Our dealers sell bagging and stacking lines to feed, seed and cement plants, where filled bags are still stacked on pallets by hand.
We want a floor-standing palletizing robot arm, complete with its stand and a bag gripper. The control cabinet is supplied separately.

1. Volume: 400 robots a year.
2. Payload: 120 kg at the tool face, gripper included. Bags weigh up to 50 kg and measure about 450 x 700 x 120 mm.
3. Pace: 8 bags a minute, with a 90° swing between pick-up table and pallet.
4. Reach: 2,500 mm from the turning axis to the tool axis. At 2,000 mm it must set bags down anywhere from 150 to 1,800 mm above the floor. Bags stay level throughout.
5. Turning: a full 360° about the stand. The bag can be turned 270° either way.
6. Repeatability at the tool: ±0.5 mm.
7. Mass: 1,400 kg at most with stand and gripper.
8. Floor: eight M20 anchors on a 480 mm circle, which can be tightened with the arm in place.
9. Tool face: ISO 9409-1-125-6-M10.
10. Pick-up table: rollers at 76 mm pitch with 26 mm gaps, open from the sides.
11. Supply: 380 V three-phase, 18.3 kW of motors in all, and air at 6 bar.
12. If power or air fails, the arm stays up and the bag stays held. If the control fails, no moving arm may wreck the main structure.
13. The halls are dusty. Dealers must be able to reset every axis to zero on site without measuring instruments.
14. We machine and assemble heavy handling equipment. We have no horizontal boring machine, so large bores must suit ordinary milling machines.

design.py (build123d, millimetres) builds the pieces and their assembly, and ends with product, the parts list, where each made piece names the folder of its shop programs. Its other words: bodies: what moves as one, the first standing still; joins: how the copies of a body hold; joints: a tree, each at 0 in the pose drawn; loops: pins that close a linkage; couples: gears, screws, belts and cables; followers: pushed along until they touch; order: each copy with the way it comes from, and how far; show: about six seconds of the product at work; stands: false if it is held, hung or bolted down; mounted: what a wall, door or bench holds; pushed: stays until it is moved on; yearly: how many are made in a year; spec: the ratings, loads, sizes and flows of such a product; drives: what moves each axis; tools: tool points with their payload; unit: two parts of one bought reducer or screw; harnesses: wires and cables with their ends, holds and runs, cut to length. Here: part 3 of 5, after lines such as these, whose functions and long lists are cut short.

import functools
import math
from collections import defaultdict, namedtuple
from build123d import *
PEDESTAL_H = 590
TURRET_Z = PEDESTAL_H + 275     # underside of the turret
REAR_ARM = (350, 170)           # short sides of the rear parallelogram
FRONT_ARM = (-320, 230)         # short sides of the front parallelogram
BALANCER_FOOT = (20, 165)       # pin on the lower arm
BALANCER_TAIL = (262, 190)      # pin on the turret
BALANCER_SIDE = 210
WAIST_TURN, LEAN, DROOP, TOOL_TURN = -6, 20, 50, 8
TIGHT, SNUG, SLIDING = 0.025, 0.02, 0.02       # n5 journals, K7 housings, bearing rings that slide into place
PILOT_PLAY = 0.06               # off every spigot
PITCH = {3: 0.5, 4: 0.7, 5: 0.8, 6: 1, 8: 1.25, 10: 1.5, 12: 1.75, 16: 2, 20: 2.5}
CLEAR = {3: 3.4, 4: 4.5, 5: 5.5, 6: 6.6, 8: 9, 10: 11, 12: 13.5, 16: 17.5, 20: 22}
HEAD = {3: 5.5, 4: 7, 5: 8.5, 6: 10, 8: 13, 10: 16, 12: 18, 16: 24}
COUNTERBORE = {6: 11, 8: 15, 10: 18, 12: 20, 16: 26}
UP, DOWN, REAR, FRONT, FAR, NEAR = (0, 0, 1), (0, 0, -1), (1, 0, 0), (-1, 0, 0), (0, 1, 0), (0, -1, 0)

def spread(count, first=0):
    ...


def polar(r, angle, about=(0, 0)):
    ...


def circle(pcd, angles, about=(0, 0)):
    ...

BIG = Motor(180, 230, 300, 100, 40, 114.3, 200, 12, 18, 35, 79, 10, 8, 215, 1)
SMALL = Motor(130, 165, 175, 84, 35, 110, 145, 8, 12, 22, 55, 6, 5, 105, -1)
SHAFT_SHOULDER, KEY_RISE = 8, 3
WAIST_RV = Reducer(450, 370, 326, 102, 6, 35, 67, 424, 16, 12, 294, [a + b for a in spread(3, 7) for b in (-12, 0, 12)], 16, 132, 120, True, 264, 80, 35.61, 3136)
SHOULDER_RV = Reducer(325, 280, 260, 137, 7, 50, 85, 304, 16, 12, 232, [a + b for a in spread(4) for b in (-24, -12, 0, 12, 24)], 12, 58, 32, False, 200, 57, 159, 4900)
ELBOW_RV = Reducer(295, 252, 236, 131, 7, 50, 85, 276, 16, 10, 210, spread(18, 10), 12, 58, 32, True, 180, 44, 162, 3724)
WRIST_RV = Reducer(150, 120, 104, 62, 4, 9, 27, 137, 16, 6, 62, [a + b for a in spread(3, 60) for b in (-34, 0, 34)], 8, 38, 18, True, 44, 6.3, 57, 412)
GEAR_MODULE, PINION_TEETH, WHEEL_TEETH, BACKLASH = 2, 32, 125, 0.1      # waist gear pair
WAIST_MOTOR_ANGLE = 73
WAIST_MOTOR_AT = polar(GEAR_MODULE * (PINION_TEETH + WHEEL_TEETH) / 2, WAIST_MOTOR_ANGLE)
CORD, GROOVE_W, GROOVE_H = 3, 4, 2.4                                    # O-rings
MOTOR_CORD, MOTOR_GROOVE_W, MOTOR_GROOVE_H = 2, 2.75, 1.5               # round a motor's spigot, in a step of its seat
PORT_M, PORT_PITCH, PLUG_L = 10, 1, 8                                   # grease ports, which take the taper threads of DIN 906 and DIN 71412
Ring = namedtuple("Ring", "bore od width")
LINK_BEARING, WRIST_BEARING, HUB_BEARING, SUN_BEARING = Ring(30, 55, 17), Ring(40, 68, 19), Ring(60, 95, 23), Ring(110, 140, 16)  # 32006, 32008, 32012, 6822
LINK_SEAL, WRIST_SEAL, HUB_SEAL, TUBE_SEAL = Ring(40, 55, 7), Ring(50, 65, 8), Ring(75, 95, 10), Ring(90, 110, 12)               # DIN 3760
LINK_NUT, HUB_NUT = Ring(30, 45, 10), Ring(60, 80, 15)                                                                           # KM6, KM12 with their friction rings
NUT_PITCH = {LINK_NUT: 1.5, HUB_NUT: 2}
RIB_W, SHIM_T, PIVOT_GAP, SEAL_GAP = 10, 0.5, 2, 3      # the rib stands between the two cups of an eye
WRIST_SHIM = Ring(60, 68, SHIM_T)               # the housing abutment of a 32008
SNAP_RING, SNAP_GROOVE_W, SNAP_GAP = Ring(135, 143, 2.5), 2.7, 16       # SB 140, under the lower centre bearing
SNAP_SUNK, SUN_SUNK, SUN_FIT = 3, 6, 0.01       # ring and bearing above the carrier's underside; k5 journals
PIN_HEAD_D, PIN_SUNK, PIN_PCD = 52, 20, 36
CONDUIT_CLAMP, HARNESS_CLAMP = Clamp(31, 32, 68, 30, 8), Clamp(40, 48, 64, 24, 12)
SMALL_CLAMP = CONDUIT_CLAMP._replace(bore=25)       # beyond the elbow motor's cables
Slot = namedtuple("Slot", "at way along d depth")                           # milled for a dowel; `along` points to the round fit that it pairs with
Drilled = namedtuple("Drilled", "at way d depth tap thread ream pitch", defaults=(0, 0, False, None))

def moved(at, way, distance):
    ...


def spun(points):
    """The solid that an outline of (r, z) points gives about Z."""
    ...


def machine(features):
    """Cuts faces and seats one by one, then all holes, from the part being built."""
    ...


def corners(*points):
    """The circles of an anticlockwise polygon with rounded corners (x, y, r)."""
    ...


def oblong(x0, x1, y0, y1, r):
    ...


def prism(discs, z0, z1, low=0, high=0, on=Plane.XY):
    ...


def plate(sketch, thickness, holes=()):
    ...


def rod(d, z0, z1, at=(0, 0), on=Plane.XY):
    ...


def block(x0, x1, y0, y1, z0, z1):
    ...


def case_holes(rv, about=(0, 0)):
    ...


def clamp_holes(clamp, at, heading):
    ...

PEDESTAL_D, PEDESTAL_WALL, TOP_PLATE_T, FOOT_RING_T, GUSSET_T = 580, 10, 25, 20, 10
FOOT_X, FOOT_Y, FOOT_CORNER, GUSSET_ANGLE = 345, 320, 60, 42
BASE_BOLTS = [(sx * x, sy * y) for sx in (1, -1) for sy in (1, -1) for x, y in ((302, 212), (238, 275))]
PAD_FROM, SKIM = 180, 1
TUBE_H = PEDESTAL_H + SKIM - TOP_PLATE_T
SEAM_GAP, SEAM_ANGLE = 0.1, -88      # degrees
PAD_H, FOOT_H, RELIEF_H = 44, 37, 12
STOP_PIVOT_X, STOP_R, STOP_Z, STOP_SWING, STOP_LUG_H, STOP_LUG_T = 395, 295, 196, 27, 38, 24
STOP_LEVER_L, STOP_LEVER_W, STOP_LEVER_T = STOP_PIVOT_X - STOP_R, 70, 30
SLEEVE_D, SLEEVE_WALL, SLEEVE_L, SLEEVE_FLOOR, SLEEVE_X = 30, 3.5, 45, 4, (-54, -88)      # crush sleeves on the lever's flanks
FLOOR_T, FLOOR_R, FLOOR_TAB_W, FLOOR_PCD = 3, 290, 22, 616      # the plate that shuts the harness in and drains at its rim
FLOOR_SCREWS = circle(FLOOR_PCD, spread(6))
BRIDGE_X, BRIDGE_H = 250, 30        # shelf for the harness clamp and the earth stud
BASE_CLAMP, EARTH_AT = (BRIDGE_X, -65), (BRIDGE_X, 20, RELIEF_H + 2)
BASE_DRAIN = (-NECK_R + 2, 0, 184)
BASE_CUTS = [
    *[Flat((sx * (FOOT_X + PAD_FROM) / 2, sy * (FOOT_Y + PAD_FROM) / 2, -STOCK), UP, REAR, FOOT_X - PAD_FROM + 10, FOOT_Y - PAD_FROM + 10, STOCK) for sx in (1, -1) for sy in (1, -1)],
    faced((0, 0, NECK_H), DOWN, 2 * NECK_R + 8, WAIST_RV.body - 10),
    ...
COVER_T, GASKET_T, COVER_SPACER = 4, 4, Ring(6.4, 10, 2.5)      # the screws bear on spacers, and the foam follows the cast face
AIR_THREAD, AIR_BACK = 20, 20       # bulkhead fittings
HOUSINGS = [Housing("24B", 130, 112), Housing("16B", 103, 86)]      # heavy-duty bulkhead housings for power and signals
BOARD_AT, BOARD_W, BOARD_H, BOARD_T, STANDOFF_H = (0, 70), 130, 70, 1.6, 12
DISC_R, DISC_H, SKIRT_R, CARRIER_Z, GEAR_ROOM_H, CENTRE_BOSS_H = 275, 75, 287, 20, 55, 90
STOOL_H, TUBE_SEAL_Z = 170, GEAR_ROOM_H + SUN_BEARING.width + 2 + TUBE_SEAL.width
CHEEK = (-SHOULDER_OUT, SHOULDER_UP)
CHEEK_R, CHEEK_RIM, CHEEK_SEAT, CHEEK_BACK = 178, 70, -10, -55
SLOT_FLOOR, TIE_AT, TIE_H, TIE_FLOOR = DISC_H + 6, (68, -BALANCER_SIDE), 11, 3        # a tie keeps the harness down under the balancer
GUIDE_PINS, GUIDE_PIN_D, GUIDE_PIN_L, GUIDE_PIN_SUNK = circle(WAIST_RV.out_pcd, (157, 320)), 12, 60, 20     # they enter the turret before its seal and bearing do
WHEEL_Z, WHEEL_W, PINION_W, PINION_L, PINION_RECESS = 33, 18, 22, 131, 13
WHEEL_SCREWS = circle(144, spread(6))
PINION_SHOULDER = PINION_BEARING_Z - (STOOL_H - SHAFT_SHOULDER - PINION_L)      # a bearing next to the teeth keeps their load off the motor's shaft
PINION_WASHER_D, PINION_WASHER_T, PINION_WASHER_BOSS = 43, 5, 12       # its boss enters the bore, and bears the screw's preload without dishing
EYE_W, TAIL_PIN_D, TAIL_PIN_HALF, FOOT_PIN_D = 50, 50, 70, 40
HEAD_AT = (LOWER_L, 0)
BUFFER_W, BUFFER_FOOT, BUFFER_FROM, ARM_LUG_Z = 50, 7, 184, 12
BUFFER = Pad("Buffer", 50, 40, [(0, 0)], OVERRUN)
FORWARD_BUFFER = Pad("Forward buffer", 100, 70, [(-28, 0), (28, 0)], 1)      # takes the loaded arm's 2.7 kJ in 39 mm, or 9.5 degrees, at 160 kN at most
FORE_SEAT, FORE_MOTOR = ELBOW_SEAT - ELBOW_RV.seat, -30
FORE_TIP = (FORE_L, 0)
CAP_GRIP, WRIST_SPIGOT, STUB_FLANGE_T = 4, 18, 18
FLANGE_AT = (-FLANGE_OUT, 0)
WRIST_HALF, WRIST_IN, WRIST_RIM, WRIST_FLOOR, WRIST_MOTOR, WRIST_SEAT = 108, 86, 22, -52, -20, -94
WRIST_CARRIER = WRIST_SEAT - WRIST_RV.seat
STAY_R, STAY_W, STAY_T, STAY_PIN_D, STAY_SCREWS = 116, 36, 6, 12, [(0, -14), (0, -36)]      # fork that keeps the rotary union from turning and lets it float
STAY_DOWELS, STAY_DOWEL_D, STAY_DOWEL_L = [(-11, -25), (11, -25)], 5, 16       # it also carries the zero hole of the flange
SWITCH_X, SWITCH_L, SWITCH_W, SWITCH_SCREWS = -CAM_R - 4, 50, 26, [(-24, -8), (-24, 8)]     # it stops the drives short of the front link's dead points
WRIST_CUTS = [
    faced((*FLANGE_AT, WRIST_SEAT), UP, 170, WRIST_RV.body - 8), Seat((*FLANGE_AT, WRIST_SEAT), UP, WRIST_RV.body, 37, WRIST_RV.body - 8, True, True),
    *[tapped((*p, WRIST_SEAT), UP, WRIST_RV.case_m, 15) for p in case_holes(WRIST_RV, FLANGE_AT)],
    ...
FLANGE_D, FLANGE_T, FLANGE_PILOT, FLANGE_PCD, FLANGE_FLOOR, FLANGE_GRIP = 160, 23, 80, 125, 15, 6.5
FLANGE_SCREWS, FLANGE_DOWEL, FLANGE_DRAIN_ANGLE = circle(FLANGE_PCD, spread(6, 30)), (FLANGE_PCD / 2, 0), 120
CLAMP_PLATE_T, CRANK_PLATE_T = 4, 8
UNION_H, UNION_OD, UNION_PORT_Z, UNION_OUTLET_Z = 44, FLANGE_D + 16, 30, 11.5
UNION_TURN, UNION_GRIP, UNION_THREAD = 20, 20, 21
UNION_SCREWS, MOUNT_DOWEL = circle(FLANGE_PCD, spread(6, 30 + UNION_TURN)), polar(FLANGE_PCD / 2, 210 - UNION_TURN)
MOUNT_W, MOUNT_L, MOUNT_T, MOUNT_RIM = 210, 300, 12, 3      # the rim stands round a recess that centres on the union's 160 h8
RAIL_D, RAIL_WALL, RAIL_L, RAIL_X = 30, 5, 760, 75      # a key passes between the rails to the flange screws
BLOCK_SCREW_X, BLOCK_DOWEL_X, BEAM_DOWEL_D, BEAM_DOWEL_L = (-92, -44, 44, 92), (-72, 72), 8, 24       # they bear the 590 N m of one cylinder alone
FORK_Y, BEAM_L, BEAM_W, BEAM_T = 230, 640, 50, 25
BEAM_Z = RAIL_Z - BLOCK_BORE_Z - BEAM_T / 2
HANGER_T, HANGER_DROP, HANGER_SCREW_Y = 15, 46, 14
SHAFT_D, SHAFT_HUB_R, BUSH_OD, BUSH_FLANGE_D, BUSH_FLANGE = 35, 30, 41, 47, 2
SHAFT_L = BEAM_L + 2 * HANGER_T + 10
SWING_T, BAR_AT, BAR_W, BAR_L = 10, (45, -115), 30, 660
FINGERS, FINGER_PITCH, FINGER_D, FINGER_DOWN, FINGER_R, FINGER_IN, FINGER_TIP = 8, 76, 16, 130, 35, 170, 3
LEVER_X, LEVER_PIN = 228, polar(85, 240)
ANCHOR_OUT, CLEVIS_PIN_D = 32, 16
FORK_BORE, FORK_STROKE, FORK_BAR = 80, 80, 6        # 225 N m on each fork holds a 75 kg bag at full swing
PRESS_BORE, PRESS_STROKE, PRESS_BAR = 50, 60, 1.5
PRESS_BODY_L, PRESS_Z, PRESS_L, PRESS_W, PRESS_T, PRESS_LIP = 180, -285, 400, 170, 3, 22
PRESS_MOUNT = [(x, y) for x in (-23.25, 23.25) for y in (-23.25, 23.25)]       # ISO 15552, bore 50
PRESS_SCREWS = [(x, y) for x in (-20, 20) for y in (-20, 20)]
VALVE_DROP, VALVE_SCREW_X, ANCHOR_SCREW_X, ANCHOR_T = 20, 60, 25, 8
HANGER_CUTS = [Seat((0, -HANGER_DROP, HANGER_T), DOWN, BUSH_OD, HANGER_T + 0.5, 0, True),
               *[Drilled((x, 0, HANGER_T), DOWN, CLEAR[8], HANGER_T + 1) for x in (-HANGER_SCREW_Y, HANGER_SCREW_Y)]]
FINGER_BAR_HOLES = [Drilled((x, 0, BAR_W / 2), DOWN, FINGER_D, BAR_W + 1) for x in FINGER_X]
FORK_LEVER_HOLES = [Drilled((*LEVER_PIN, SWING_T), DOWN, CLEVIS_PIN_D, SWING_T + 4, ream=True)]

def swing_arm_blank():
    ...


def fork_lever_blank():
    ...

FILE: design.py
def make_hanger():
    with BuildPart() as part:
        with Locations((0, BEAM_T / 2)):
            Box(BEAM_W, BEAM_T / 2 + HANGER_DROP + BEAM_W / 2, HANGER_T, align=(Align.CENTER, Align.MAX, Align.MIN))
        machine(HANGER_CUTS)
    return part.part


def make_fork_shaft():
    with BuildPart() as part:
        with BuildSketch(Plane.YZ):
            Circle(SHAFT_D / 2)
        extrude(amount=SHAFT_L / 2, both=True)
    return part.part


def make_swing_arm():
    return plate(swing_arm_blank(), SWING_T)


def make_fork_lever():
    return plate(fork_lever_blank(), SWING_T, FORK_LEVER_HOLES)


def make_finger_bar():
    with BuildPart() as part:
        with BuildSketch(Plane.YZ):
            RectangleRounded(BAR_W, BAR_W, 4)
            RectangleRounded(BAR_W - 6, BAR_W - 6, 1, mode=Mode.SUBTRACT)
        extrude(amount=BAR_L / 2, both=True)
        machine(FINGER_BAR_HOLES)
    return part.part


def make_finger():
    with BuildPart() as part:
        with BuildLine(Plane.YZ):
            leg = Line((0, 0), (0, -FINGER_DOWN))
            knee = JernArc(leg @ 1, leg % 1, FINGER_R, -90)
            Line((-FINGER_R, -FINGER_DOWN - FINGER_R), (-FINGER_R - FINGER_IN, -FINGER_DOWN - FINGER_R))
        with BuildSketch():
            Circle(FINGER_D / 2)
        sweep()
        chamfer([face.edge() for face in part.faces().filter_by(GeomType.PLANE)], FINGER_TIP)       # blunt, so that no bag is torn
    return part.part


def make_press_plate():
    with BuildPart() as part:
        with BuildSketch(Plane.YZ):
            with Locations((0, 2 * PRESS_LIP - PRESS_T)):
                RectangleRounded(PRESS_W, 4 * PRESS_LIP, 2 * PRESS_T)
                RectangleRounded(PRESS_W - 2 * PRESS_T, 4 * PRESS_LIP - 2 * PRESS_T, PRESS_T, mode=Mode.SUBTRACT)
            with Locations((0, PRESS_LIP - PRESS_T)):
                Rectangle(PRESS_W + 2, 4 * PRESS_LIP, align=(Align.CENTER, Align.MIN), mode=Mode.SUBTRACT)
        extrude(amount=PRESS_L / 2, both=True)
        machine([Drilled((*p, 0), DOWN, CLEAR[6], PRESS_T + 1) for p in PRESS_SCREWS])
    return part.part


# ---------------------------------------------------------------- bought units
def ring(od, bore, z0, z1):
    return spun([(bore / 2, z0), (od / 2, z0), (od / 2, z1), (bore / 2, z1)])


def hexagon(across_flats, z0, z1):
    return Solid.extrude(Face(Wire.make_polygon([(*p, z0) for p in circle(across_flats / math.cos(math.pi / 6), spread(6))])), (0, 0, z1 - z0))


def motor_sockets(m):
    """Mouths of the angled power and encoder sockets."""
    return (m.square / 2 + 18, m.hand * 30, m.socket_z), (m.cap_d / 2 + 34, m.hand * 24, m.length + m.cap_h / 2)

def make_motor_stator(m):
    half, notch = m.square / 2, m.pcd / 2 * math.sqrt(0.5) - HEAD[m.screw] / 2 - 4
    x, y, z = motor_sockets(m)[0]
    with BuildPart() as part:
        with BuildSketch():
            Rectangle(m.square, m.square)
            Circle(m.corner / 2, mode=Mode.INTERSECT)
            with Locations(*circle(m.pcd, spread(4, 45))):
                Circle(CLEAR[m.screw] / 2, mode=Mode.SUBTRACT)
        extrude(amount=m.flange)
        with BuildSketch(Plane.XY.offset(m.flange)):
            Rectangle(m.square - 4, m.square - 4)
            with PolarLocations(0, 4):
                with Locations((notch + 30, notch + 30)):
                    RectangleRounded(60, 60, 11, mode=Mode.SUBTRACT)
                with Locations((half - 2, notch * 0.6), (half - 2, -notch * 0.6)):
                    Rectangle(5, 6, mode=Mode.SUBTRACT)
        extrude(amount=m.length - m.flange)
        add(block(-half, half, -half, half, 0.76 * m.length, 0.76 * m.length + 2).cut(block(3.5 - half, half - 3.5, 3.5 - half, half - 3.5, 0, m.length)), mode=Mode.SUBTRACT)
        add(rod(m.spigot - PILOT_PLAY, -5, 0))
        for x0, y0 in circle(m.square - 24, spread(4, 20)):      # screws of the end cover
            add(Pos(x0, y0, m.length) * rod(HEAD[5], -1, 4).cut(hexagon(4, 1, 4)))
        add(block(half - 6, x + 14, -15, 15, z - 15, z + 15))
        add(rod(POWER_PLUG[0], *sorted((0, -y)), (x, z), Plane.XZ))
        add(spun([(0, -6), (m.shaft / 2 + 2.55, -6), (m.shaft / 2 + 2.55, 25), (0.3 * m.square, 25), (0.3 * m.square, 0.72 * m.length), (m.shaft / 2 + 0.05, 0.72 * m.length),
                  (m.shaft / 2 + 0.05, 0.8 * m.length), (0.36 * m.square, 0.8 * m.length), (0.36 * m.square, m.length - 8), (6, m.length - 8), (6, m.length + 1), (0, m.length + 1)]), mode=Mode.SUBTRACT)
    return part.part


def make_motor_rotor(m):
    r, core = m.shaft / 2, 0.3 * m.square - 1
    with BuildPart() as part:
        add(spun([(0, -m.shaft_l), (r, -m.shaft_l), (r, -SHAFT_SHOULDER), (r + 2.5, -SHAFT_SHOULDER), (r + 2.5, 25.1), (core, 25.1), (core, 0.72 * m.length - 0.1), (r, 0.72 * m.length - 0.1),
                  (r, m.length - 10), (5, m.length - 10), (5, m.length + 12), (0, m.length + 12)]))
        add(block(0, r + KEY_RISE, -m.key / 2, m.key / 2, 4 - m.shaft_l, -SHAFT_SHOULDER - 6))
        add(rod(m.end_screw, -m.shaft_l, 28 - m.shaft_l), mode=Mode.SUBTRACT)
    return part.part


def make_motor_brake(m):
    return ring(0.72 * m.square, m.shaft + 1, 0.8 * m.length, m.length - 8)


def make_motor_encoder(m):
    x, y, z = motor_sockets(m)[1]
    with BuildPart() as part:
        add(prism([(0, 0, m.cap_d / 2)], m.length, m.length + m.cap_h, high=4))
        add(block(0, x + 11, -12, 12, z - 12, z + 12))
        add(rod(ENCODER_PLUG[0], *sorted((0, -y)), (x, z), Plane.XZ))
        add(rod(11, m.length, m.length + 14), mode=Mode.SUBTRACT)
    return part.part


def reducer_layers(rv):
    """Heights of the spur gears and of the two cycloidal discs."""
    layers = [(-rv.length * (0.47 + 0.18 * k), -rv.length * (0.31 + 0.18 * k)) for k in range(3)]
    return (layers[0], layers[1:]) if rv.gears_first else (layers[2], layers[:2])


def crank_circle(rv):
    return circle((rv.carrier + rv.pinion) / 2, spread(3))


def post_circle(rv):
    return circle(0.76 * rv.carrier, spread(3, 60))


RING_PINS, ECCENTRIC = 40, 1
SNAP_Z, SUN_BOTTOM = SNAP_SUNK - WAIST_RV.length, SUN_SUNK - WAIST_RV.length


def case_ring_z(rv):
    return -rv.seat - 8


def make_reducer_case(rv):
    _, discs = reducer_layers(rv)
    with BuildPart() as part:
        add(ring(rv.body - PILOT_PLAY, rv.carrier + 0.1, -rv.length, -rv.nose))
        add(ring(rv.od, rv.body - 2, -rv.seat, -rv.front))
        add([rod(0.03 * rv.carrier, discs[1][0], discs[0][1], p) for p in circle(rv.carrier, spread(RING_PINS))])
        add(ring(rv.body + 2, rv.body - 2 * GROOVE_H, case_ring_z(rv) - GROOVE_W / 2, case_ring_z(rv) + GROOVE_W / 2), mode=Mode.SUBTRACT)
        add([rod(CLEAR[rv.case_m], -rv.seat, -rv.front, p) for p in case_holes(rv)], mode=Mode.SUBTRACT)
    return part.part


def make_reducer_carrier(rv):
    front, back = -0.3 * rv.length, -0.84 * rv.length
    with BuildPart() as part:
        add(ring(rv.carrier - PILOT_PLAY, rv.bore, front, 0))
        add([rod(0.12 * rv.carrier, back, front, p) for p in post_circle(rv)])
        add(ring(rv.carrier - PILOT_PLAY, rv.bore, -rv.length, back))
        add([rod(0.08 * rv.carrier, back - 5, front + 3, p) for p in crank_circle(rv)], mode=Mode.SUBTRACT)
        add([rod(rv.out_m, -carrier_thread(rv), 0, p) for p in circle(rv.out_pcd, rv.out_at)], mode=Mode.SUBTRACT)
        add(ring(rv.ring + CORD + GROOVE_W, rv.ring + CORD - GROOVE_W, -GROOVE_H, 1), mode=Mode.SUBTRACT)
        if rv is WAIST_RV:
            add(ring(SUN_BEARING.od + 10, rv.bore, back - 1, SUN_BOTTOM + SUN_BEARING.width + 4))
            add(rod(SUN_BEARING.od - 2 * SNUG, -rv.length, SUN_BOTTOM + SUN_BEARING.width), mode=Mode.SUBTRACT)
            add(rod(SNAP_RING.od, SNAP_Z, SNAP_Z + SNAP_GROOVE_W), mode=Mode.SUBTRACT)
            add([rod(GUIDE_PIN_D - SNUG, -GUIDE_PIN_SUNK, 0, p) for p in GUIDE_PINS], mode=Mode.SUBTRACT)
    return part.part


def carrier_thread(rv):
    return min(2 * rv.out_m, 26)


def make_cycloidal_disc(rv):
    """Its lobes stand just clear of the ring pins"""
    r = 0.485 * rv.carrier - ECCENTRIC - 0.3
    with BuildPart() as part:
        with BuildSketch():
            Circle(r)
            with PolarLocations(r + 0.012 * rv.carrier, RING_PINS - 1):
                Circle(0.025 * rv.carrier, mode=Mode.SUBTRACT)
            Circle(rv.bore / 2 + (12 if rv is WAIST_RV else 1), mode=Mode.SUBTRACT)
            with Locations(*crank_circle(rv)):
                Circle(0.06 * rv.carrier + 2 * ECCENTRIC + 0.1, mode=Mode.SUBTRACT)    # with room for the needle rollers
            with Locations(*post_circle(rv)):
                Circle(0.06 * rv.carrier + ECCENTRIC + 0.2, mode=Mode.SUBTRACT)
        extrude(amount=0.16 * rv.length)
    return part.part


def make_crankshaft(rv):
    gears, discs = reducer_layers(rv)
    with BuildPart() as part:
        add(rod(0.08 * rv.carrier, -0.84 * rv.length - 5, -0.3 * rv.length + 3))
        add(rod((rv.carrier - rv.pinion) / 2 - 1, *gears))
        for sign, layer in zip((1, -1), discs):
            add(rod(0.12 * rv.carrier, *layer, (sign * ECCENTRIC, 0)))
    return part.part


def make_input_gear(rv, m, reach):
    with BuildPart() as part:
        add(rod(rv.bore - 5, -m.shaft_l - 8, -SHAFT_SHOULDER))
        add(rod(rv.pinion, -reach, -m.shaft_l))
        add(rod(m.shaft + 0.02, -m.shaft_l - 1, 0), mode=Mode.SUBTRACT)
        add(block(0, m.shaft / 2 + KEY_RISE + 0.3, -m.key / 2, m.key / 2, -m.shaft_l, 0), mode=Mode.SUBTRACT)
        add(rod(CLEAR[m.end_screw], -reach, 0), mode=Mode.SUBTRACT)
    return part.part


SUN_FLANGE = WHEEL_Z - CARRIER_Z


def make_sun_gear():
    bottom, top = SUN_BOTTOM, GEAR_ROOM_H + SUN_BEARING.width - CARRIER_Z
    with BuildPart() as part:
        add(ring(SUN_BEARING.bore + SUN_FIT, 96, bottom, top))
        add(ring(WAIST_RV.pinion, 96, bottom + SUN_BEARING.width, SUN_FLANGE))
        add(ring(166, 96, 2, SUN_FLANGE))
        add([rod(8, 0, SUN_FLANGE, p) for p in WHEEL_SCREWS], mode=Mode.SUBTRACT)
    return part.part


def make_cone(b):
    """Inner ring of a tapered roller bearing with its rollers; the wide end is on z = 0."""
    wall = (b.od - b.bore) / 2
    r = b.bore / 2
    return spun([(r, 0), (r + 0.4 * wall, 0), (r + 0.4 * wall, 3), (r + 0.8 * wall - 0.04, 3), (r + 0.55 * wall - 0.04, b.width - 1), (r + 0.3 * wall, b.width - 1), (r + 0.3 * wall, b.width), (r, b.width)])


def make_cup(b):
    wall = (b.od - b.bore) / 2
    r = b.bore / 2
    return spun([(r + 0.8 * wall, 3), (b.od / 2, 3), (b.od / 2, b.width), (r + 0.7 * wall, b.width), (r + 0.55 * wall, b.width - 1)])


def make_ball_race(b, outer):
    r, w = (b.bore + b.od) / 4, b.width
    track = [(r - 2, 0), (r - 2, w / 2 - 3), (r + 3, w / 2), (r - 2, w / 2 + 3), (r - 2, w)]
    if outer:
        return spun([(r + 2, 0), (b.od / 2, 0), (b.od / 2, w), (r + 2, w), *[(x + 0.08, z) for x, z in track[3:0:-1]]])
    return spun([(b.bore / 2, 0), *track, (b.bore / 2, w)])


def make_seal(s):
    return spun([(s.bore / 2 + 1.5, 0), (s.od / 2, 0), (s.od / 2, s.width), (s.od / 2 - 1.5, s.width), (s.od / 2 - 1.5, 2), (s.bore / 2 + 3, 2), (s.bore / 2 + 2, s.width - 1), (s.bore / 2, s.width - 2)])


def make_shim(s):
    return ring(s.od - 0.2, s.bore + 0.2, 0, s.width)


def make_snap_ring():
    with BuildPart() as part:
        add(ring(SNAP_RING.od, SNAP_RING.bore, 0, SNAP_RING.width))
        add(block(0, SNAP_RING.od, -SNAP_GAP / 2, SNAP_GAP / 2, 0, SNAP_RING.width), mode=Mode.SUBTRACT)
    return part.part


def make_lock_nut(n):
    with BuildPart() as part:
        add(ring(n.od, n.bore, 0, n.width))
        with PolarLocations(n.od / 2, 4):
            Box(4, 5, 3 * n.width, mode=Mode.SUBTRACT)
    return part.part


def make_screw(m, length):
    with BuildPart() as part:
        add(spun([(0, -length), (m / 2 - 0.5, -length), (m / 2, 0.5 - length), (m / 2, 0), (HEAD[m] / 2, 0), (HEAD[m] / 2, 0.9 * m), (0.44 * HEAD[m], m), (0, m)]))
        add(hexagon({3: 2.5, 4: 3, 5: 4, 6: 5, 8: 6, 10: 8, 12: 10, 16: 14}[m], 0.45 * m, m), mode=Mode.SUBTRACT)
    return part.part


def make_drain_plug():
    """Its thread tapers 1 in 16 and wedges tight in the port."""
    r = PORT_M / 2 + 0.02
    return spun([(0, -PLUG_L), (r - PLUG_L / 32, -PLUG_L), (r, 0), (0, 0)]).cut(hexagon(5, -4, 0))


def make_dowel(d, length):
    return spun([(0, 0), (d / 2 - 1, 0), (d / 2, 1), (d / 2, length - 1), (d / 2 - 1, length), (0, length)])


def make_base_bolt():
    return rod(20, -110, 0).fuse(hexagon(30, 0, 12.5))


def make_nut(m, across_flats, height):
    return hexagon(across_flats, 0, height).cut(rod(m, 0, height))


def make_o_ring(bore, cord=CORD):
    return Solid.make_torus((bore + cord) / 2, cord / 2)


def make_grease_nipple():
    return hexagon(11, 0, 5).fuse(spun([(0, -PLUG_L), (PORT_M / 2, -PLUG_L), (PORT_M / 2, 1), (2.2, 7), (3.3, 10), (2, 13), (0, 13)]))


def make_buffer(pad):
    with BuildPart() as part:
        add(prism(oblong(-pad.length / 2, pad.length / 2, -BUFFER_W / 2, BUFFER_W / 2, 5), 0, pad.height, high=3))
        add([rod(d, z, pad.height, p) for d, z in ((CLEAR[8], 0), (COUNTERBORE[8], BUFFER_FOOT)) for p in pad.screws], mode=Mode.SUBTRACT)
    return part.part


def make_limit_switch():
    """Its sensing face is x = 0."""
    return prism(oblong(-SWITCH_L, 0, -SWITCH_W / 2, SWITCH_W / 2, 2), 0, SWITCH_W).cut(*(rod(CLEAR[4], 0, SWITCH_W, p) for p in SWITCH_SCREWS))


def make_tie_mount():
    """The bundle runs along X, and the tie passes under two bridges."""
    with BuildPart() as part:
        add(prism(oblong(-15, 15, -10, 10, 3), 0, TIE_H))
        add(block(-4.5, 4.5, -11, 11, TIE_H - 5, TIE_H - 2), mode=Mode.SUBTRACT)
        add([rod(CLEAR[6], 0, TIE_FLOOR), rod(11, TIE_FLOOR, TIE_H)], mode=Mode.SUBTRACT)
    return part.part


def make_clamp(c):
    """Polyamide clamp; the bundle runs along X."""
    with BuildPart() as part:
        add(block(-c.length / 2, c.length / 2, -c.span / 2 - 8, c.span / 2 + 8, 0, c.foot))
        add(rod(c.bore + 11, -c.length / 2, c.length / 2, (0, c.height), Plane.YZ))
        add(block(-c.length / 2, c.length / 2, -c.bore / 2, c.bore / 2, 0, c.height))
        add(rod(c.bore, -c.length, c.length, (0, c.height), Plane.YZ), mode=Mode.SUBTRACT)
        add([rod(6 if c is HARNESS_CLAMP else CLEAR[6], 0, c.foot, p) for p in clamp_holes(c, (0, 0), 0)], mode=Mode.SUBTRACT)
    return part.part


POWER_PLUG, ENCODER_PLUG, PLUG_THREAD = (23, 66), (17, 50), 8      # coupling thread, length behind the socket


def make_plug(d, length):
    r = d / 2 + 2
    return spun([(0, 0), (d / 2, 0), (d / 2, -PLUG_THREAD), (r, -PLUG_THREAD), (r, 0.3 * length), (r - 2, 0.32 * length), (r - 2, 0.7 * length), (r - 1, 0.72 * length), (r - 1, 0.9 * length), (r - 4, length), (0, length)])


SOCKET_BACK = 14


def make_bulkhead_socket(h):
    insert, end = h.cut_out / 2 - 1, h.pitch / 2
    with BuildPart() as part:
        add(prism(oblong(-22, 22, -end - 5.5, end + 5.5, 4), 0, 4))
        add(prism(oblong(-21, 21, -insert - 4, insert + 4, 5), 4, 29))
        add(prism(oblong(-17, 17, -insert, insert, 3), -SOCKET_BACK, 0))
        add(prism(oblong(-17, 17, -insert, insert, 3), 20, 30), mode=Mode.SUBTRACT)
        with GridLocations(6, 12, 4, int(insert / 7)):
            add(rod(3, 12, 21), mode=Mode.SUBTRACT)
        # two locking levers, each a pair of cheeks on a pin, with a grip
        cheeks = [prism([(insert - 6, 14, 6), (insert + 19, 28, 4)], x, x + 2, on=Plane.YZ) for x in (-25, 23)]
        with PolarLocations(0, 2):
            add(rod(7, -26, 26, (insert - 6, 14), Plane.YZ).fuse(*cheeks, rod(6, -24, 24, (insert + 19, 28), Plane.YZ)))
        with GridLocations(32, h.pitch, 2, 2):
            add(rod(CLEAR[4], 0, 4), mode=Mode.SUBTRACT)
    return part.part


def make_air_bulkhead():
    return hexagon(24, 0, 6).fuse(rod(AIR_THREAD, -AIR_BACK, 18)).cut(rod(8, -AIR_BACK, 18))


def pivot_eye(od, bore, width, x=0):
    return Pos(x, 0) * ring(od, bore, -width / 2, width / 2)


def along_x(points):
    return Plane.YZ.location * spun(points)


def make_balancer_barrel():
    """From the pin in the lower arm's foot along X."""
    with BuildPart() as part:
        add(along_x([(0, 24), (22, 24), (22, 42), (43, 58), (43, 385), (40, 386), (40, 392), (44, 393), (44, 412), (38, 414), (38, 430), (22.55, 430), (22.55, 400), (35, 400), (35, 70), (0, 70)]))
        add(pivot_eye(68, FOOT_PIN_D + 0.05, EYE_W))
    return part.part


def make_balancer_rod():
    """From the pin on the turret back along X. Gas passes through the piston, which only guides: the rod alone displaces it."""
    longest = math.dist(CHEEK, BALANCER_TAIL) + math.hypot(*BALANCER_FOOT)
    piston = 400 - longest - 2
    with BuildPart() as part:
        add(along_x([(0, piston - 30), (34.95, piston - 30), (34.95, piston), (22.5, piston), (22.5, -28), (0, -28)]))
        add([rod(8, piston - 31, piston + 1, p, Plane.YZ) for p in circle(57, spread(4))], mode=Mode.SUBTRACT)
        add(pivot_eye(76, TAIL_PIN_D + 0.05, EYE_W))
    return part.part


def make_union_rotor():
    with BuildPart() as part:
        add(rod(FLANGE_D - 0.03, 0, UNION_H))
        add(rod(FLANGE_PILOT - PILOT_PLAY, UNION_H, UNION_H + 6))
        add(ring(FLANGE_D + 4, FLANGE_D - 2, 28, 32))
        add(rod(FLANGE_PILOT, 0, 12), mode=Mode.SUBTRACT)
        add([rod(d, 0, z, p) for d, z in ((CLEAR[10], UNION_H), (COUNTERBORE[10], UNION_H - UNION_GRIP)) for p in UNION_SCREWS], mode=Mode.SUBTRACT)
        add([rod(10, 0, UNION_THREAD, p) for p in FLANGE_SCREWS], mode=Mode.SUBTRACT)
        # The spigots centre it, so both dowels lie in radial slots
        machine([Slot((x, y, z), way, (-x, -y, 0), 10 + SLIDING, 12) for (x, y), z, way in ((polar(FLANGE_PCD / 2, UNION_TURN), UNION_H, DOWN), (MOUNT_DOWEL, 0, UP))])
    return part.part


def make_union_stator():
    with BuildPart() as part:
        add(ring(UNION_OD, FLANGE_D + 0.1, 20, 40))
        add(prism(oblong(UNION_OD / 2 - 5, STAY_R - 8, -13, 13, 4), 22, 38))
        add(rod(STAY_PIN_D, STAY_R - 9, STAY_R + STAY_T + 6, (0, UNION_PORT_Z), Plane.YZ))
        add(ring(FLANGE_D + 4.1, FLANGE_D - 2, 27.95, 32.05), mode=Mode.SUBTRACT)
    return part.part


VALVE_X, INPUT_X = {"left": 26, "press": 0, "right": -26}, 53


def make_valve_block():
    with BuildPart() as part:
        add(block(-68, 68, -18, 18, 0, 14))
        add([block(x - 11, x + 11, -17, 17, 14, 36) for x in VALVE_X.values()])
        add([block(*sorted((39 * sign, INPUT_X * sign)), -17, 17, 14, 36) for sign in (1, -1)])      # inputs of the switches
        add([rod(CLEAR[5], 0, 14, (x, 0)) for x in (-VALVE_SCREW_X, VALVE_SCREW_X)], mode=Mode.SUBTRACT)
    return part.part


FORK_SQ, PRESS_SQ, CYLINDER_BACK, PISTON_T, CLEVIS_HALF = 95, 64, 62, 20, 16
FORK_ROD_D, PRESS_ROD_D = 25, 14
FORK_BARREL_END = CYLINDER_BACK + PISTON_T + FORK_STROKE + 36
SENSOR_X, SENSOR_Y = (CYLINDER_BACK, CYLINDER_BACK + PISTON_T + FORK_STROKE), 28


def clevis(x0, x1, at, slot):
    half = CLEVIS_HALF
    return block(x0, x1, -half, half, -half, half).cut(block(at - 54, at + 26, -half, half, -slot / 2, slot / 2), rod(CLEVIS_PIN_D, -half, half, (at, 0)))


CLIP, CLIP_Z = Ring(12, 23, 1.3), 2 * CLEVIS_HALF + 0.1


def make_clevis_pin():
    r, groove, end = CLEVIS_PIN_D / 2 - 0.04, CLIP_Z + CLIP.width + 0.05, CLIP_Z + 4
    return spun([(0, -3), (10.5, -3), (10.5, 0), (r, 0), (r, CLIP_Z), (CLIP.bore / 2, CLIP_Z), (CLIP.bore / 2, groove), (r, groove), (r, end - 1), (r - 1, end), (0, end)])


def make_clevis_clip():
    return ring(CLIP.od, CLIP.bore, 0, CLIP.width).cut(block(0, CLIP.od, -5.1, 5.1, 0, CLIP.width))


def make_rail_plug():
    return rod(RAIL_D - 2 * RAIL_WALL + 0.08, -12, 0).fuse(prism([(0, 0, RAIL_D / 2)], 0, 3, high=2))


def make_fork_barrel():
    half = FORK_SQ / 2
    with BuildPart() as part:
        add(prism(oblong(-half, half, -half, half, 9), 30, FORK_BARREL_END, on=Plane.YZ))
        add(clevis(-CLEVIS_HALF, 31, 0, 14.4))
        add(block(*SENSOR_X, SENSOR_Y - 7, SENSOR_Y + 7, -half - 14, 1 - half))     # position sensor
        add(rod(FORK_BORE, CYLINDER_BACK, CYLINDER_BACK + PISTON_T + FORK_STROKE, on=Plane.YZ), mode=Mode.SUBTRACT)
        add(rod(FORK_ROD_D + 0.1, CYLINDER_BACK, FORK_BARREL_END + 1, on=Plane.YZ), mode=Mode.SUBTRACT)
    return part.part


def make_fork_rod(length):
    with BuildPart() as part:
        add(rod(FORK_BORE - 0.1, CYLINDER_BACK, CYLINDER_BACK + PISTON_T, on=Plane.YZ))
        add(rod(FORK_ROD_D, CYLINDER_BACK, length - 62, on=Plane.YZ))
        add(clevis(length - 68, length + CLEVIS_HALF, length, SWING_T + 0.6))
    return part.part


def make_cylinder_foot():
    with BuildPart() as part:
        add(prism(oblong(-35, 35, -BEAM_T / 2, BEAM_T / 2, 3), 0, ANCHOR_T))
        add(prism(corners((-12, 1, 1), (12, 1, 1), (16, ANCHOR_OUT + 15, 14), (-16, ANCHOR_OUT + 15, 14)), -7, 7, on=Plane.YZ))
        add([rod(CLEVIS_PIN_D, -8, 8, (0, ANCHOR_OUT), Plane.YZ), *(rod(CLEAR[8], 0, ANCHOR_T, (x, 0)) for x in (-ANCHOR_SCREW_X, ANCHOR_SCREW_X))], mode=Mode.SUBTRACT)
    return part.part


PRESS_PISTON_Z = -PRESS_BODY_L + 50 + PRESS_STROKE


def make_press_barrel():
    half = PRESS_SQ / 2
    with BuildPart() as part:
        add(prism(oblong(-half, half, -half, half, 6), -PRESS_BODY_L, 0))
        add(rod(PRESS_BORE, PRESS_PISTON_Z - PRESS_STROKE, PRESS_PISTON_Z + PISTON_T), mode=Mode.SUBTRACT)
        add([rod(PRESS_ROD_D + 0.1, -PRESS_BODY_L, PRESS_PISTON_Z, (x, 0)) for x in (-14, 14)], mode=Mode.SUBTRACT)
        add([rod(8, -18, 0, p) for p in PRESS_MOUNT], mode=Mode.SUBTRACT)
    return part.part


def make_press_rod():
    end = PRESS_Z + MOUNT_T
    with BuildPart() as part:
        add(rod(PRESS_BORE - 0.1, PRESS_PISTON_Z, PRESS_PISTON_Z + PISTON_T))
        add([rod(PRESS_ROD_D, end + 5, PRESS_PISTON_Z + 5, (x, 0)) for x in (-14, 14)])
        add(block(-30, 30, -30, 30, end, end + 14))
        add([rod(6, end, end + 14, p) for p in PRESS_SCREWS], mode=Mode.SUBTRACT)
    return part.part


def make_bush():
    return spun([(SHAFT_D / 2 + 0.05, -BUSH_FLANGE), (BUSH_FLANGE_D / 2, -BUSH_FLANGE), (BUSH_FLANGE_D / 2, 0), (BUSH_OD / 2 + 0.02, 0),
                 (BUSH_OD / 2 + 0.02, HANGER_T), (SHAFT_D / 2 + 0.05, HANGER_T)])


FLIP = Rot(180, 0, 0)


def side_frame(x, z, angle=0):
    return Plane((x, 0, z), (polar(1, angle)[0], 0, polar(1, angle)[1]), NEAR).location


def point(frame, *at):
    return [round(v, 3) for v in (frame * Pos(*at)).position]


def heading(frame, way=UP):
    return [round(v, 6) for v in (frame * Pos(*way)).position - frame.position]


def pivot(frame, at):
    return point(frame, *at)[::2]


def aimed(at, out):
    return Plane(at, z_dir=out).location


def slope(a, b):
    return math.degrees(math.atan2(b[1] - a[1], b[0] - a[0]))


GROUND = Rot(0, 0, -WAIST_TURN)
BASE = GROUND * Pos(0, 0, PEDESTAL_H)
TURRET = Pos(0, 0, TURRET_Z)
TURRET_SIDE = side_frame(0, TURRET_Z)
SHOULDER = TURRET_SIDE * Pos(*CHEEK)
LOWER = SHOULDER * Rot(0, 0, 90 + LEAN)
ELBOW = side_frame(*pivot(LOWER, HEAD_AT))
FORE = ELBOW * Rot(0, 0, 180 + DROOP)
WRIST_SIDE = side_frame(*pivot(FORE, FORE_TIP))
WRIST = Pos(*WRIST_SIDE.position)
BRACKET = SHOULDER * Pos(*REAR_ARM)
REAR_LINK = BRACKET * Rot(0, 0, 90 + LEAN)
FRONT_LINK = ELBOW * Pos(*FRONT_ARM) * Rot(0, 0, 180 + DROOP)
YOKE = TURRET_SIDE * Pos(*BALANCER_TAIL, BALANCER_SIDE)
BALANCER_SLOPE = slope(pivot(LOWER, BALANCER_FOOT), pivot(YOKE, (0, 0)))
BALANCER = side_frame(*pivot(LOWER, BALANCER_FOOT), BALANCER_SLOPE) * Pos(0, 0, BALANCER_SIDE)
FLANGE = WRIST * Pos(*FLANGE_AT, WRIST_CARRIER) * Rot(0, 0, TOOL_TURN) * FLIP
GRIPPER = FLANGE * FLIP * Rot(0, 0, -UNION_TURN) * Pos(0, 0, -FLANGE_T - UNION_H)
MOTORS = {"waist": TURRET * Pos(*WAIST_MOTOR_AT, STOOL_H) * Rot(0, 0, 90), "shoulder": SHOULDER * Pos(0, 0, CHEEK_BACK) * FLIP,
          "elbow": FORE * Pos(0, 0, FORE_MOTOR) * FLIP, "flange": WRIST * Pos(*FLANGE_AT, WRIST_MOTOR) * Rot(0, 0, 90)}
INPUT_REACH = {"shoulder": 159, "elbow": 127, "flange": 83}
ANCHOR_AT, LEVER_AT = (-FORK_Y + BEAM_W / 2 + ANCHOR_OUT, BEAM_Z), (FORK_Y + LEVER_PIN[0], BEAM_Z - HANGER_DROP + LEVER_PIN[1])
FORK_CYLINDER_L = math.dist(ANCHOR_AT, LEVER_AT)
HALVES = {"left": GRIPPER, "right": GRIPPER * Rot(0, 0, 180)}
FORK_CYLINDERS = {hand: frame * Plane.YZ.location * Pos(*ANCHOR_AT, LEVER_X) * Rot(0, 0, slope(ANCHOR_AT, LEVER_AT)) for hand, frame in HALVES.items()}

# ---------------------------------------------------------------- list of pieces
ORANGE, BLACK, CREAM = "#f0a010 paint", "#1c1c1e paint", "#d8d6cb paint"
IRON, MILD, STRONG, ALLOY, ALUMINIUM = "ductile iron", "mild steel S235", "structural steel S355", "alloy steel 42CrMo4", "aluminium 6061-T6"
PIECES = {}


def made(material, finish, *names):
    for name in names:
        PIECES[name] = {"folder": name.lower().replace(" ", "_"), "material": material, "finish": finish}


def bought(name, what, finish=None, grams=None, material=None, threads=None):
    words = {"bought": what, "finish": finish, "grams": grams, "material": material, "threads": threads}
    PIECES[name] = {key: value for key, value in words.items() if value}
    return name


def thread(m, start, end, male=False, pitch=None):
    return {"male": male, "d": m, "pitch": pitch or PITCH[m], "from": list(start), "to": list(end)}


made(IRON, ORANGE, "Base", "Turret", "Link bracket", "Balancer bracket", "Lower arm", "Forearm", "Bell crank", "Rear link", "Front link", "Wrist housing")
made(MILD, CREAM, "Pedestal tube", "Top plate", "Foot ring", "Gusset", "Foot lug")
made(STRONG, CREAM, "Fork shaft", "Swing arm", "Fork lever", "Finger bar", "Finger")
made(STRONG, ORANGE, "Stop lever", "Stop dog", "Stop pin")
made(MILD, ORANGE, "Connector plate", "Battery cover", "Crush sleeve")
made(MILD, BLACK, "Guard plate", "Clamp plate", "Crank plate", "Cable mast", "Torque stay", "Floor plate")
made("steel C45", ORANGE, "Rear cap", "Front cap", "Wrist cap", "Hub cap", "Tool flange", "Zero post")
made("steel C45", "blackened steel", "Cable tube", "Pinion washer")
made(ALLOY, "blackened steel", "Link pin", "Wrist shaft", "Foot pin", "Tail pin")
made(ALLOY, ORANGE, "Stub shaft", "Stop pivot")
made("case-hardening steel 16MnCr5", "steel", "Waist pinion", "Centre gear")
made(ALUMINIUM, BLACK, "Mounting plate", "Rail block")
made("aluminium 5052-H32", BLACK, "Rating plate")
made(ALUMINIUM, "aluminium", "Side beam", "Hanger")
made("stainless steel 304", "stainless steel", "Rail", "Press plate")
made("foam", "black rubber", "Connector gasket", "Battery gasket")
made("FR4", "green plastic", "Battery board")
for casting, cuts in (("Base", BASE_CUTS), ("Wrist housing", WRIST_CUTS)):
    PIECES[casting]["threads"] = [thread(f.tap, f.at, moved(f.at, f.way, f.thread), pitch=f.pitch) for f in cuts if isinstance(f, Drilled) and f.tap]

for name, m, what, kg in (("Axis motor", BIG, "AC servo motor 180 frame, 380 V 5.5 kW 35 N m, 3000 rpm at most, with shaft seal, 24 V brake and 17-bit absolute encoder", 30),
                          ("Wrist motor", SMALL, "AC servo motor 130 frame, 380 V 1.8 kW 8.6 N m, 3000 rpm at most, with shaft seal, 24 V brake and 17-bit absolute encoder", 9)):
    couplings = [[thread(plug[0], mouth, moved(mouth, FAR, -m.hand * (PLUG_THREAD + 2)), True, 1)] for plug, mouth in zip((POWER_PLUG, ENCODER_PLUG), motor_sockets(m))]
    bought(f"{name} stator", what, BLACK, 620 * kg, "steel", couplings[0])
    bought(f"{name} rotor", what, "steel", 270 * kg, "steel", [thread(m.end_screw, (0, 0, -m.shaft_l), (0, 0, 28 - m.shaft_l))])
    bought(f"{name} brake", what, "steel", 90 * kg, "steel")
    bought(f"{name} encoder", what, BLACK, 20 * kg, "aluminium", couplings[1])
for name, rv, size in (("Waist", WAIST_RV, "hollow, size 320C"), ("Shoulder", SHOULDER_RV, "size 500N"), ("Elbow", ELBOW_RV, "size 380N"), ("Wrist", WRIST_RV, "size 40")):
    what = f"cycloidal reducer with main bearings, lip seal and O-ring grooves, {size}, {rv.torque} N m, ratio {rv.ratio}"
    grams = [round(share * rv.kg) for share in ((390, 335, 81, 21, 50) if rv in (WAIST_RV, WRIST_RV) else (230, 425, 113, 33, 20))]
    bought(f"{name} reducer case", what, ORANGE, grams[0], "steel")
    bought(f"{name} reducer carrier", what, "steel", grams[1], "steel", [thread(rv.out_m, (*p, 0), (*p, -carrier_thread(rv))) for p in circle(rv.out_pcd, rv.out_at)])
    bought(f"{name} cycloidal disc", what, "steel", grams[2], "steel")
    bought(f"{name} crankshaft", what, "steel", grams[3], "steel")
    bought(f"{name} input gear", what, "steel", grams[4], "steel", [thread(8, (*p, SUN_FLANGE), (*p, 2)) for p in WHEEL_SCREWS if rv is WAIST_RV])
for name, number, grams in (("Link", 32006, 170), ("Wrist", 32008, 280), ("Hub", 32012, 600)):
    bought(f"{name} bearing cone", f"tapered roller bearing {number}", "steel", 0.65 * grams, "steel")
    bought(f"{name} bearing cup", f"tapered roller bearing {number}", "steel", 0.35 * grams, "steel")
bought("Wrist shim", f"bearing shims {WRIST_SHIM.bore} x {WRIST_SHIM.od}, stacked to suit", "steel", material="steel")
for race in ("inner", "outer"):
    bought(f"Centre bearing {race} ring", "ball bearing 6822, 110 x 140 x 16", "steel", 250, "steel")
    bought(f"Pinion bearing {race} ring", "ball bearing 6010 C3, 50 x 80 x 16", "steel", 130, "steel")
bought("Centre snap ring", f"retaining ring for bores, snap ring SB {SUN_BEARING.od}, {SNAP_RING.width} thick", "blackened steel", material="spring steel")
for name, s in (("Link", LINK_SEAL), ("Wrist", WRIST_SEAL), ("Hub", HUB_SEAL), ("Tube", TUBE_SEAL)):
    bought(f"{name} seal", f"rotary shaft seal DIN 3760 {s.bore} x {s.od} x {s.width}", "black rubber", material="rubber NBR")
bought("Link lock nut", "self-locking shaft nut with friction ring, size KM6, M30 x 1.5, 10 high", "steel", material="steel", threads=[thread(30, (0, 0, 0), (0, 0, LINK_NUT.width), pitch=NUT_PITCH[LINK_NUT])])
bought("Hub lock nut", "self-locking shaft nut with friction ring, size KM12, M60 x 2, 15 high", "steel", material="steel", threads=[thread(60, (0, 0, 0), (0, 0, HUB_NUT.width), pitch=NUT_PITCH[HUB_NUT])])
GAS_SPRING = "hydro-pneumatic plunger balancer with bearing eyes, rod 45, 1.2 l of nitrogen at 140 bar, 22 kN rising to 30 kN at 150 of its 210 stroke"
bought("Balancer barrel", GAS_SPRING, "#3c3739 paint", 10000, "steel")
bought("Balancer rod", GAS_SPRING, "chrome", 5000, "steel")
bought("Earth screw", "ISO4762 M6x30")
bought("Earth nut", "ISO4032 M6")
bought("Earth lock washer", "serrated lock washer DIN 6798 A 6.4", "zinc steel", material="steel")
bought("Base bolt", "ISO4017 M20x110", "blackened steel")
bought("Base washer", "ISO7089 M20", "blackened steel")
bought("Base nut", "ISO4032 M20", "blackened steel")
PORT_THREAD = [thread(PORT_M, (0, 0, 0), (0, 0, -PLUG_L), True, PORT_PITCH)]
bought("Grease nipple", "grease nipple DIN 71412 A, M10 x 1 taper, with thread sealant", "zinc steel", material="steel", threads=PORT_THREAD)
bought("Drain plug", "hexagon socket pipe plug DIN 906, M10 x 1 taper, coated with thread sealant", ORANGE, material="steel", threads=PORT_THREAD)
bought("Tie nut", "ISO4032 M12", "blackened steel")
for pad, grams in ((BUFFER, 220), (FORWARD_BUFFER, 620)):
    bought(pad.name, f"polyurethane stop buffer {pad.length} x {BUFFER_W} x {pad.height}, 95 Shore A, on a steel foot", "black rubber", grams, "TPU")
bought("Limit switch", f"inductive safety switch {SWITCH_L} x {SWITCH_W} x {SWITCH_W}, range 8 mm, 24 V, two outputs, M8 socket", "black plastic", 60, "PA6")
for name, clamp in (("Conduit clamp", CONDUIT_CLAMP), ("Small conduit clamp", SMALL_CLAMP)):
    bought(name, f"conduit clamp, bore {clamp.bore}", "grey plastic", 40, "PA6")
bought("Tie mount", "screw-down cable tie mount for M6", "black plastic", 5, "PA6")
bought("Harness clamp", f"cable clamp {HARNESS_CLAMP.bore} with M6 inserts", "black plastic", 65, "PA6",
       [thread(6, (*p, 0), (*p, HARNESS_CLAMP.foot)) for p in clamp_holes(HARNESS_CLAMP, (0, 0), 0)])
bought("Power plug", "screened M23 power plug, 6 pins (5 + PE), 630 V 28 A", "chrome", 110, "zinc", [thread(POWER_PLUG[0], (0, 0, -PLUG_THREAD), (0, 0, 0), pitch=1)])
bought("Encoder plug", "screened M17 signal plug, 7 pins", "chrome", 60, "zinc", [thread(ENCODER_PLUG[0], (0, 0, -PLUG_THREAD), (0, 0, 0), pitch=1)])
# contacts with the frame's two leading earth terminals, their amps and largest wire, insert
INSERTS = {"Power socket": (26, 40, 6, "six-place frame with four 4-pole modules 830 V 40 A, an 8-pole module 400 V 16 A and a screen clamp"),
           "Signal socket": (42, 10, 2.5, "40-pole crimp insert 250 V 10 A")}
for (name, (*_, insert)), housing in zip(INSERTS.items(), HOUSINGS):
    bought(name, f"heavy-duty bulkhead socket size {housing.size}, coded, {insert}", "grey paint", 3 * housing.cut_out, "aluminium")
bought("Air bulkhead", "push-in bulkhead fitting M20 x 1.5 for 10 mm hose", "chrome", 60, "brass", [thread(AIR_THREAD, (0, 0, 0), (0, 0, -AIR_BACK), True, 1.5)])
bought("Bulkhead nut", "ISO4035 M20x1.5")
bought("Standoff", f"STANDOFF M3x{STANDOFF_H}")
bought("Cover spacer", "spacer washer {} x {} x {}".format(*COVER_SPACER), "zinc steel", material="steel")
UNION = "rotary feed-through for ISO 9409-1-125, with 2 air ways of 8 mm bore and 4 electric ways"

bought("Union rotor", UNION, BLACK, 2100, "aluminium", [thread(10, (*p, 0), (*p, UNION_THREAD)) for p in FLANGE_SCREWS])
bought("Union stator", UNION, BLACK, 330, "aluminium")
bought("Dowel", "ISO2338 10x20")
bought("Bracket dowel", "ISO2338 10x35")
bought("Stay dowel", f"ISO2338 {STAY_DOWEL_D}x{STAY_DOWEL_L}")
bought("Beam dowel", f"ISO2338 {BEAM_DOWEL_D}x{BEAM_DOWEL_L}")
bought("Guide pin", f"ISO2338 {GUIDE_PIN_D}x{GUIDE_PIN_L}")
bought("Valve block", "IO-Link valve island with two 10 mm inlets, check valves, silencers, two sensor inputs and three 5/2 valves of 1200 l/min, 24 V 1 W: "
       "two solenoids for each fork, spring return and a regulator plate for the press", "#cfc8b4 plastic", 520, "aluminium")
for part, finish, grams in (("barrel", "aluminium", 2900), ("rod", "chrome", 1500)):
    bought(f"Fork cylinder {part}", f"pneumatic cylinder, bore {FORK_BORE}, stroke {FORK_STROKE}, with clevises and a position sensor that switches at both ends", finish, grams,
           "aluminium" if part == "barrel" else "steel")
TWIN_ROD = f"twin-rod pneumatic cylinder, bore {PRESS_BORE}, stroke {PRESS_STROKE}"
bought("Press cylinder barrel", TWIN_ROD, "aluminium", 1300, "aluminium", [thread(8, (*p, 0), (*p, -18)) for p in PRESS_MOUNT])
bought("Press cylinder rod", TWIN_ROD, "chrome", 800, "steel", [thread(6, (*p, PRESS_Z + MOUNT_T), (*p, PRESS_Z + MOUNT_T + 14)) for p in PRESS_SCREWS])
bought("Cylinder foot", f"swivel foot for a cylinder of bore {FORK_BORE}, pin {CLEVIS_PIN_D}", "zinc steel", material="steel")
bought("Clevis pin", f"clevis pin {CLEVIS_PIN_D} x 36 with head and groove", "zinc steel", material="steel")
bought("Clevis clip", f"DIN6799 {CLIP.bore}")
bought("Rail plug", f"ribbed end cap for tube {RAIL_D} x {RAIL_WALL}", "black plastic", 4, "LDPE")
bought("Fork bush", f"flanged sintered bronze bush {SHAFT_D} x {BUSH_OD} x {HANGER_T + BUSH_FLANGE}", "bronze", material="sintered bronze")

# ---------------------------------------------------------------- copies, in the order of assembly
PLACES, BODIES, JOINS, ORDER, FITTED = defaultdict(list), defaultdict(list), [], [], {}
BENCHES = [ORDER]


def copy(piece, body, place):
    PLACES[piece].append(place)
    BODIES[body].append(name := f"{piece}-{len(PLACES[piece])}")
    return name


def step(names, way=None, travel=0, **words):
    BENCHES[-1].append({"put": list(names), **({"from": way, "travel": travel} if way else {}), **words})


def put(piece, body, place, way=None, travel=60, joins=()):
    """One copy, which comes from `way` in its own frame."""
    name = copy(piece, body, place)
    step([name], way and heading(place, way), travel)
    JOINS.extend([name, other, how] for other, how in joins)
    return name


def put_all(piece, body, places, way=UP, travel=60):
    names = [copy(piece, body, place) for place in places]
    step(names, heading(places[0], way), travel)
    return names


def screws(m, length, body, frame, spots, z=0, painted=False):
    piece = bought(f"{'Painted screw' if painted else 'Screw'} M{m}x{length}", f"ISO4762 M{m}x{length}{' 12.9 with thread locker' * (m > 4)}", ORANGE if painted else "blackened steel")
    return put_all(piece, body, [frame * Pos(*p, z) for p in spots], UP, length + 5)


def begin():
    """Starts a group on a bench of its own."""
    BENCHES.append([])


def mount(name, way=None, travel=0, **words):
    steps = BENCHES.pop()
    BENCHES[-1].append({"group": name, "steps": steps})
    step([f"@{name}"], way, travel, **words)


def o_ring(bore, body, place, way=None, cord=CORD):
    name = copy(bought(f"O ring {bore}x{cord}", f"ORING {bore}x{cord}"), body, place)
    step([name], heading(place, way), 20) if way else step([name], in_place="opened")


def reducer(name, rv, case_body, case_at, carrier_body, carrier_at, extra=(), cranks=None):
    """The reducer as it comes, with its two O-rings."""
    _, discs = reducer_layers(rv)
    step([copy(f"{name} reducer case", case_body, case_at), copy(f"{name} reducer carrier", carrier_body, carrier_at),
          *[copy(f"{name} crankshaft", body, carrier_at * Pos(*p)) for body, p in zip(cranks or [carrier_body] * 3, crank_circle(rv))],
          *[copy(f"{name} cycloidal disc", carrier_body, carrier_at * Pos(sign * ECCENTRIC, 0, z)) for sign, (z, _) in zip((1, -1), discs)], *extra])
    o_ring(rv.body - 5, case_body, case_at * Pos(0, 0, case_ring_z(rv)))
    o_ring(rv.ring, carrier_body, carrier_at * Pos(0, 0, -GROOVE_H / 2), UP)


def ball_bearing(size, shaft, shaft_body, housing_body, place, way, travel):
    """Pressed on by its inner ring."""
    inner, outer = copy(f"{size} bearing inner ring", shaft_body, place), copy(f"{size} bearing outer ring", housing_body, place)
    step([inner, outer], way, travel)
    JOINS.append([inner, shaft, "press"])
    return outer


def motor(axis, name, m, body, length, gear=None, path=None):
    """Motor with its pinion, O-ring and four screws."""
    at, rotor = MOTORS[axis], f"{axis} rotor"
    turn = at * Rot(0, 0, 0 if gear else WAIST_MOTOR_ANGLE + 90 + 180 / PINION_TEETH)
    begin()
    step([*[copy(f"{name} {part}", body, at) for part in ("stator", "brake", "encoder")], copy(f"{name} rotor", rotor, turn)])
    o_ring(int(m.spigot), body, at * Pos(0, 0, -MOTOR_GROOVE_H / 2), DOWN, MOTOR_CORD)
    if gear:
        reach = INPUT_REACH[axis]
        put(gear, rotor, turn, DOWN, 90)
    else:
        reach = SHAFT_SHOULDER + PINION_L - PINION_RECESS + PINION_WASHER_T
        begin()
        pinion = turn * Pos(0, 0, -SHAFT_SHOULDER - PINION_L)
        ball_bearing("Pinion", put("Waist pinion", rotor, pinion), rotor, body, pinion * Pos(0, 0, PINION_SHOULDER), UP, 100)
        mount("waist pinion", DOWN, 90)
        put("Pinion washer", rotor, turn * Pos(0, 0, -reach), DOWN, 20)
    screws(m.end_screw, 10 * math.ceil((reach - m.shaft_l + 12) / 10), rotor, turn * FLIP, [(0, 0)], reach)
    mount(f"{axis} motor", path=path) if path else mount(f"{axis} motor", heading(at), reach + 20)
    screws(m.screw, length, body, at, circle(m.pcd, spread(4, 45)), m.flange)
    FITTED[axis] = (name, len(PLACES[f"{name} stator"]), m, body)


def close_cap(piece, cap, body, face):
    """The eye is packed with grease, and the cap goes on with flange sealant."""
    put(piece, body, face * Pos(0, 0, cap.eye), UP, 40)
    screws(6, 16, body, face, circle(cap.pcd, spread(cap.count)), cap.eye + CAP_GRIP, True)


def eye_places(cap, face):
    """The two bearings, back to back; `face` is the eye's sealed end, with Z toward the cap."""
    first = face * Pos(0, 0, cap.seal.width + SEAL_GAP)
    return first, first * Pos(0, 0, 2 * cap.bearing.width + RIB_W) * FLIP


def line_eye(size, cap, eye, eye_body, face, pin_body):
    """On the bench both cups are pressed against the rib, and the seal shuts the inner cone in."""
    for place in eye_places(cap, face):
        put(f"{size} bearing cup", eye_body, place, DOWN, 60, [(eye, "press")])
    put(f"{size} bearing cone", pin_body, eye_places(cap, face)[0], DOWN, 50)
    put(f"{size} seal", eye_body, face, DOWN, 20, [(eye, "press")])


def close_eye(size, cap, cap_piece, eye_body, face, pin_body):
    """With the eye on its pin the outer cone slides on, and the lock nut sets the preload."""
    outer = eye_places(cap, face)[1]
    put(f"{size} bearing cone", pin_body, outer, DOWN, 60)
    put(f"{size} lock nut", pin_body, outer * FLIP, UP, 50)
    close_cap(cap_piece, cap, eye_body, face)


def link_pin(body, boss, length):
    put("Link pin", body, boss, UP, 30)
    screws(8, length, body, boss * FLIP, circle(PIN_PCD, spread(6)), PIN_SUNK + length - 11, True)


def buffers(body, frame, pads, seats):
    for pad, seat in zip(pads, (frame * plane.location for plane in seats)):
        put(pad.name, body, seat, UP, 20)
        screws(8, 20, body, seat, pad.screws, BUFFER_FOOT)


EARTH_NUT_H, LUG_T = 5.2, 1


def earth_stud(name, seat, wall):
    """A screw through a tapped wall, on a serrated washer and bare metal; the lug lies between two nuts behind the wall."""
    put("Earth lock washer", "base", seat, UP, 10)
    put("Earth screw", "base", seat * Pos(0, 0, 1), UP, 35)
    lug = seat * FLIP * Pos(0, 0, wall + EARTH_NUT_H)
    LUGS[name] = put("Earth nut", "base", lug * Pos(0, 0, -EARTH_NUT_H), UP, 30), lug
    put("Earth nut", "base", lug * Pos(0, 0, LUG_T), UP, 30)


def gasket(piece, face, spots):
    """Keeps drips and dust from the sockets and the board; the base itself drains below."""
    put(piece, "base", face * Pos(0, 0, (COVER_SPACER.width - GASKET_T) / 2), UP, 20)
    put_all("Cover spacer", "base", [face * Pos(*p) for p in spots], UP, 20)


HOLDS, LUGS = {}, {}


def hold(name, clamp, c, place):
    HOLDS[name] = {"by": clamp, "at": point(place, 0, 0, c.height), "along": heading(place, REAR)}


def conduit_clamp(name, body, place, length, backed=True):
    if backed:
        put("Clamp plate", body, place, UP, 20)
        place = place * Pos(0, 0, CLAMP_PLATE_T)
    hold(name, put("Small conduit clamp" if name in ("fore low", "wrist") else "Conduit clamp", body, place, UP, 20), CONDUIT_CLAMP, place)
    screws(6, length, body, place, clamp_holes(CONDUIT_CLAMP, (0, 0), 0), CONDUIT_CLAMP.foot)


def harness_clamp(name, body, place, grip, length):
    hold(name, put("Harness clamp", body, place, UP, 5), HARNESS_CLAMP, place)
    screws(6, length, body, place * FLIP, clamp_holes(HARNESS_CLAMP, (0, 0), 0), grip)


# Pedestal, MAG welded
tube = put("Pedestal tube", "base", GROUND * Rot(0, 0, SEAM_ANGLE))
put("Foot ring", "base", GROUND, UP, PEDESTAL_H, [(tube, "weld")])
top_plate = put("Top plate", "base", GROUND * Pos(0, 0, TUBE_H), UP, 40, [(tube, "weld")])
for angle in (GUSSET_ANGLE, 180 - GUSSET_ANGLE, 180 + GUSSET_ANGLE, -GUSSET_ANGLE):
    wall = GROUND * Rot(0, 0, angle) * Plane.XZ.location * Pos(PEDESTAL_D / 2, 0, -GUSSET_T / 2)
    put("Gusset", "base", wall * Pos(0, TUBE_H), REAR, 200, [(tube, "weld"), (top_plate, "weld")])
    put("Foot lug", "base", wall, REAR, 60, [(tube, "weld")])

# Base
begin()
put("Base", "base", BASE)
harness_clamp("base", "base", BASE * Pos(*BASE_CLAMP, BRIDGE_H) * Rot(0, 0, 180), BRIDGE_H - RELIEF_H, 30)
earth_stud("earth", BASE * Pos(*EARTH_AT) * FLIP, BRIDGE_H - EARTH_AT[2])
FLOOR = BASE * Pos(0, 0, RELIEF_H - FLOOR_T)
put("Floor plate", "base", FLOOR, DOWN, 30)
screws(6, 12, "base", FLOOR * FLIP, FLOOR_SCREWS)
mount("base", UP, 60)
put_all("Base bolt", "base", [BASE * Pos(*p, SKIM - TOP_PLATE_T) * FLIP for p in BASE_BOLTS], UP, 120)
put_all("Base washer", "base", [BASE * Pos(*p, PAD_H) for p in BASE_BOLTS])
put_all("Base nut", "base", [BASE * Pos(*p, PAD_H + 3) for p in BASE_BOLTS])
put("Drain plug", "base", BASE * aimed(BASE_DRAIN, FRONT), UP, 20)
STOP = BASE * Pos(STOP_PIVOT_X, 0, STOP_Z + 0.2)
begin()
put("Stop pin", "waist stop", STOP * Pos(-STOP_LEVER_L, 0, STOP_LEVER_T), UP, 30, [(put("Stop lever", "waist stop", STOP), "weld")])
for out in (FAR, NEAR):
    flank = STOP * Plane(moved((0, 0, STOP_LEVER_T / 2), out, STOP_LEVER_W / 2), REAR, out).location
    put_all("Crush sleeve", "waist stop", [flank * Pos(x, 0) for x in SLEEVE_X], UP, 20)
    screws(5, 10, "waist stop", flank, [(x, 0) for x in SLEEVE_X], SLEEVE_FLOOR)
mount("trailing stop", UP, 60)
put("Stop pivot", "base", BASE * Pos(STOP_PIVOT_X, 0, STOP_Z), UP, 80)
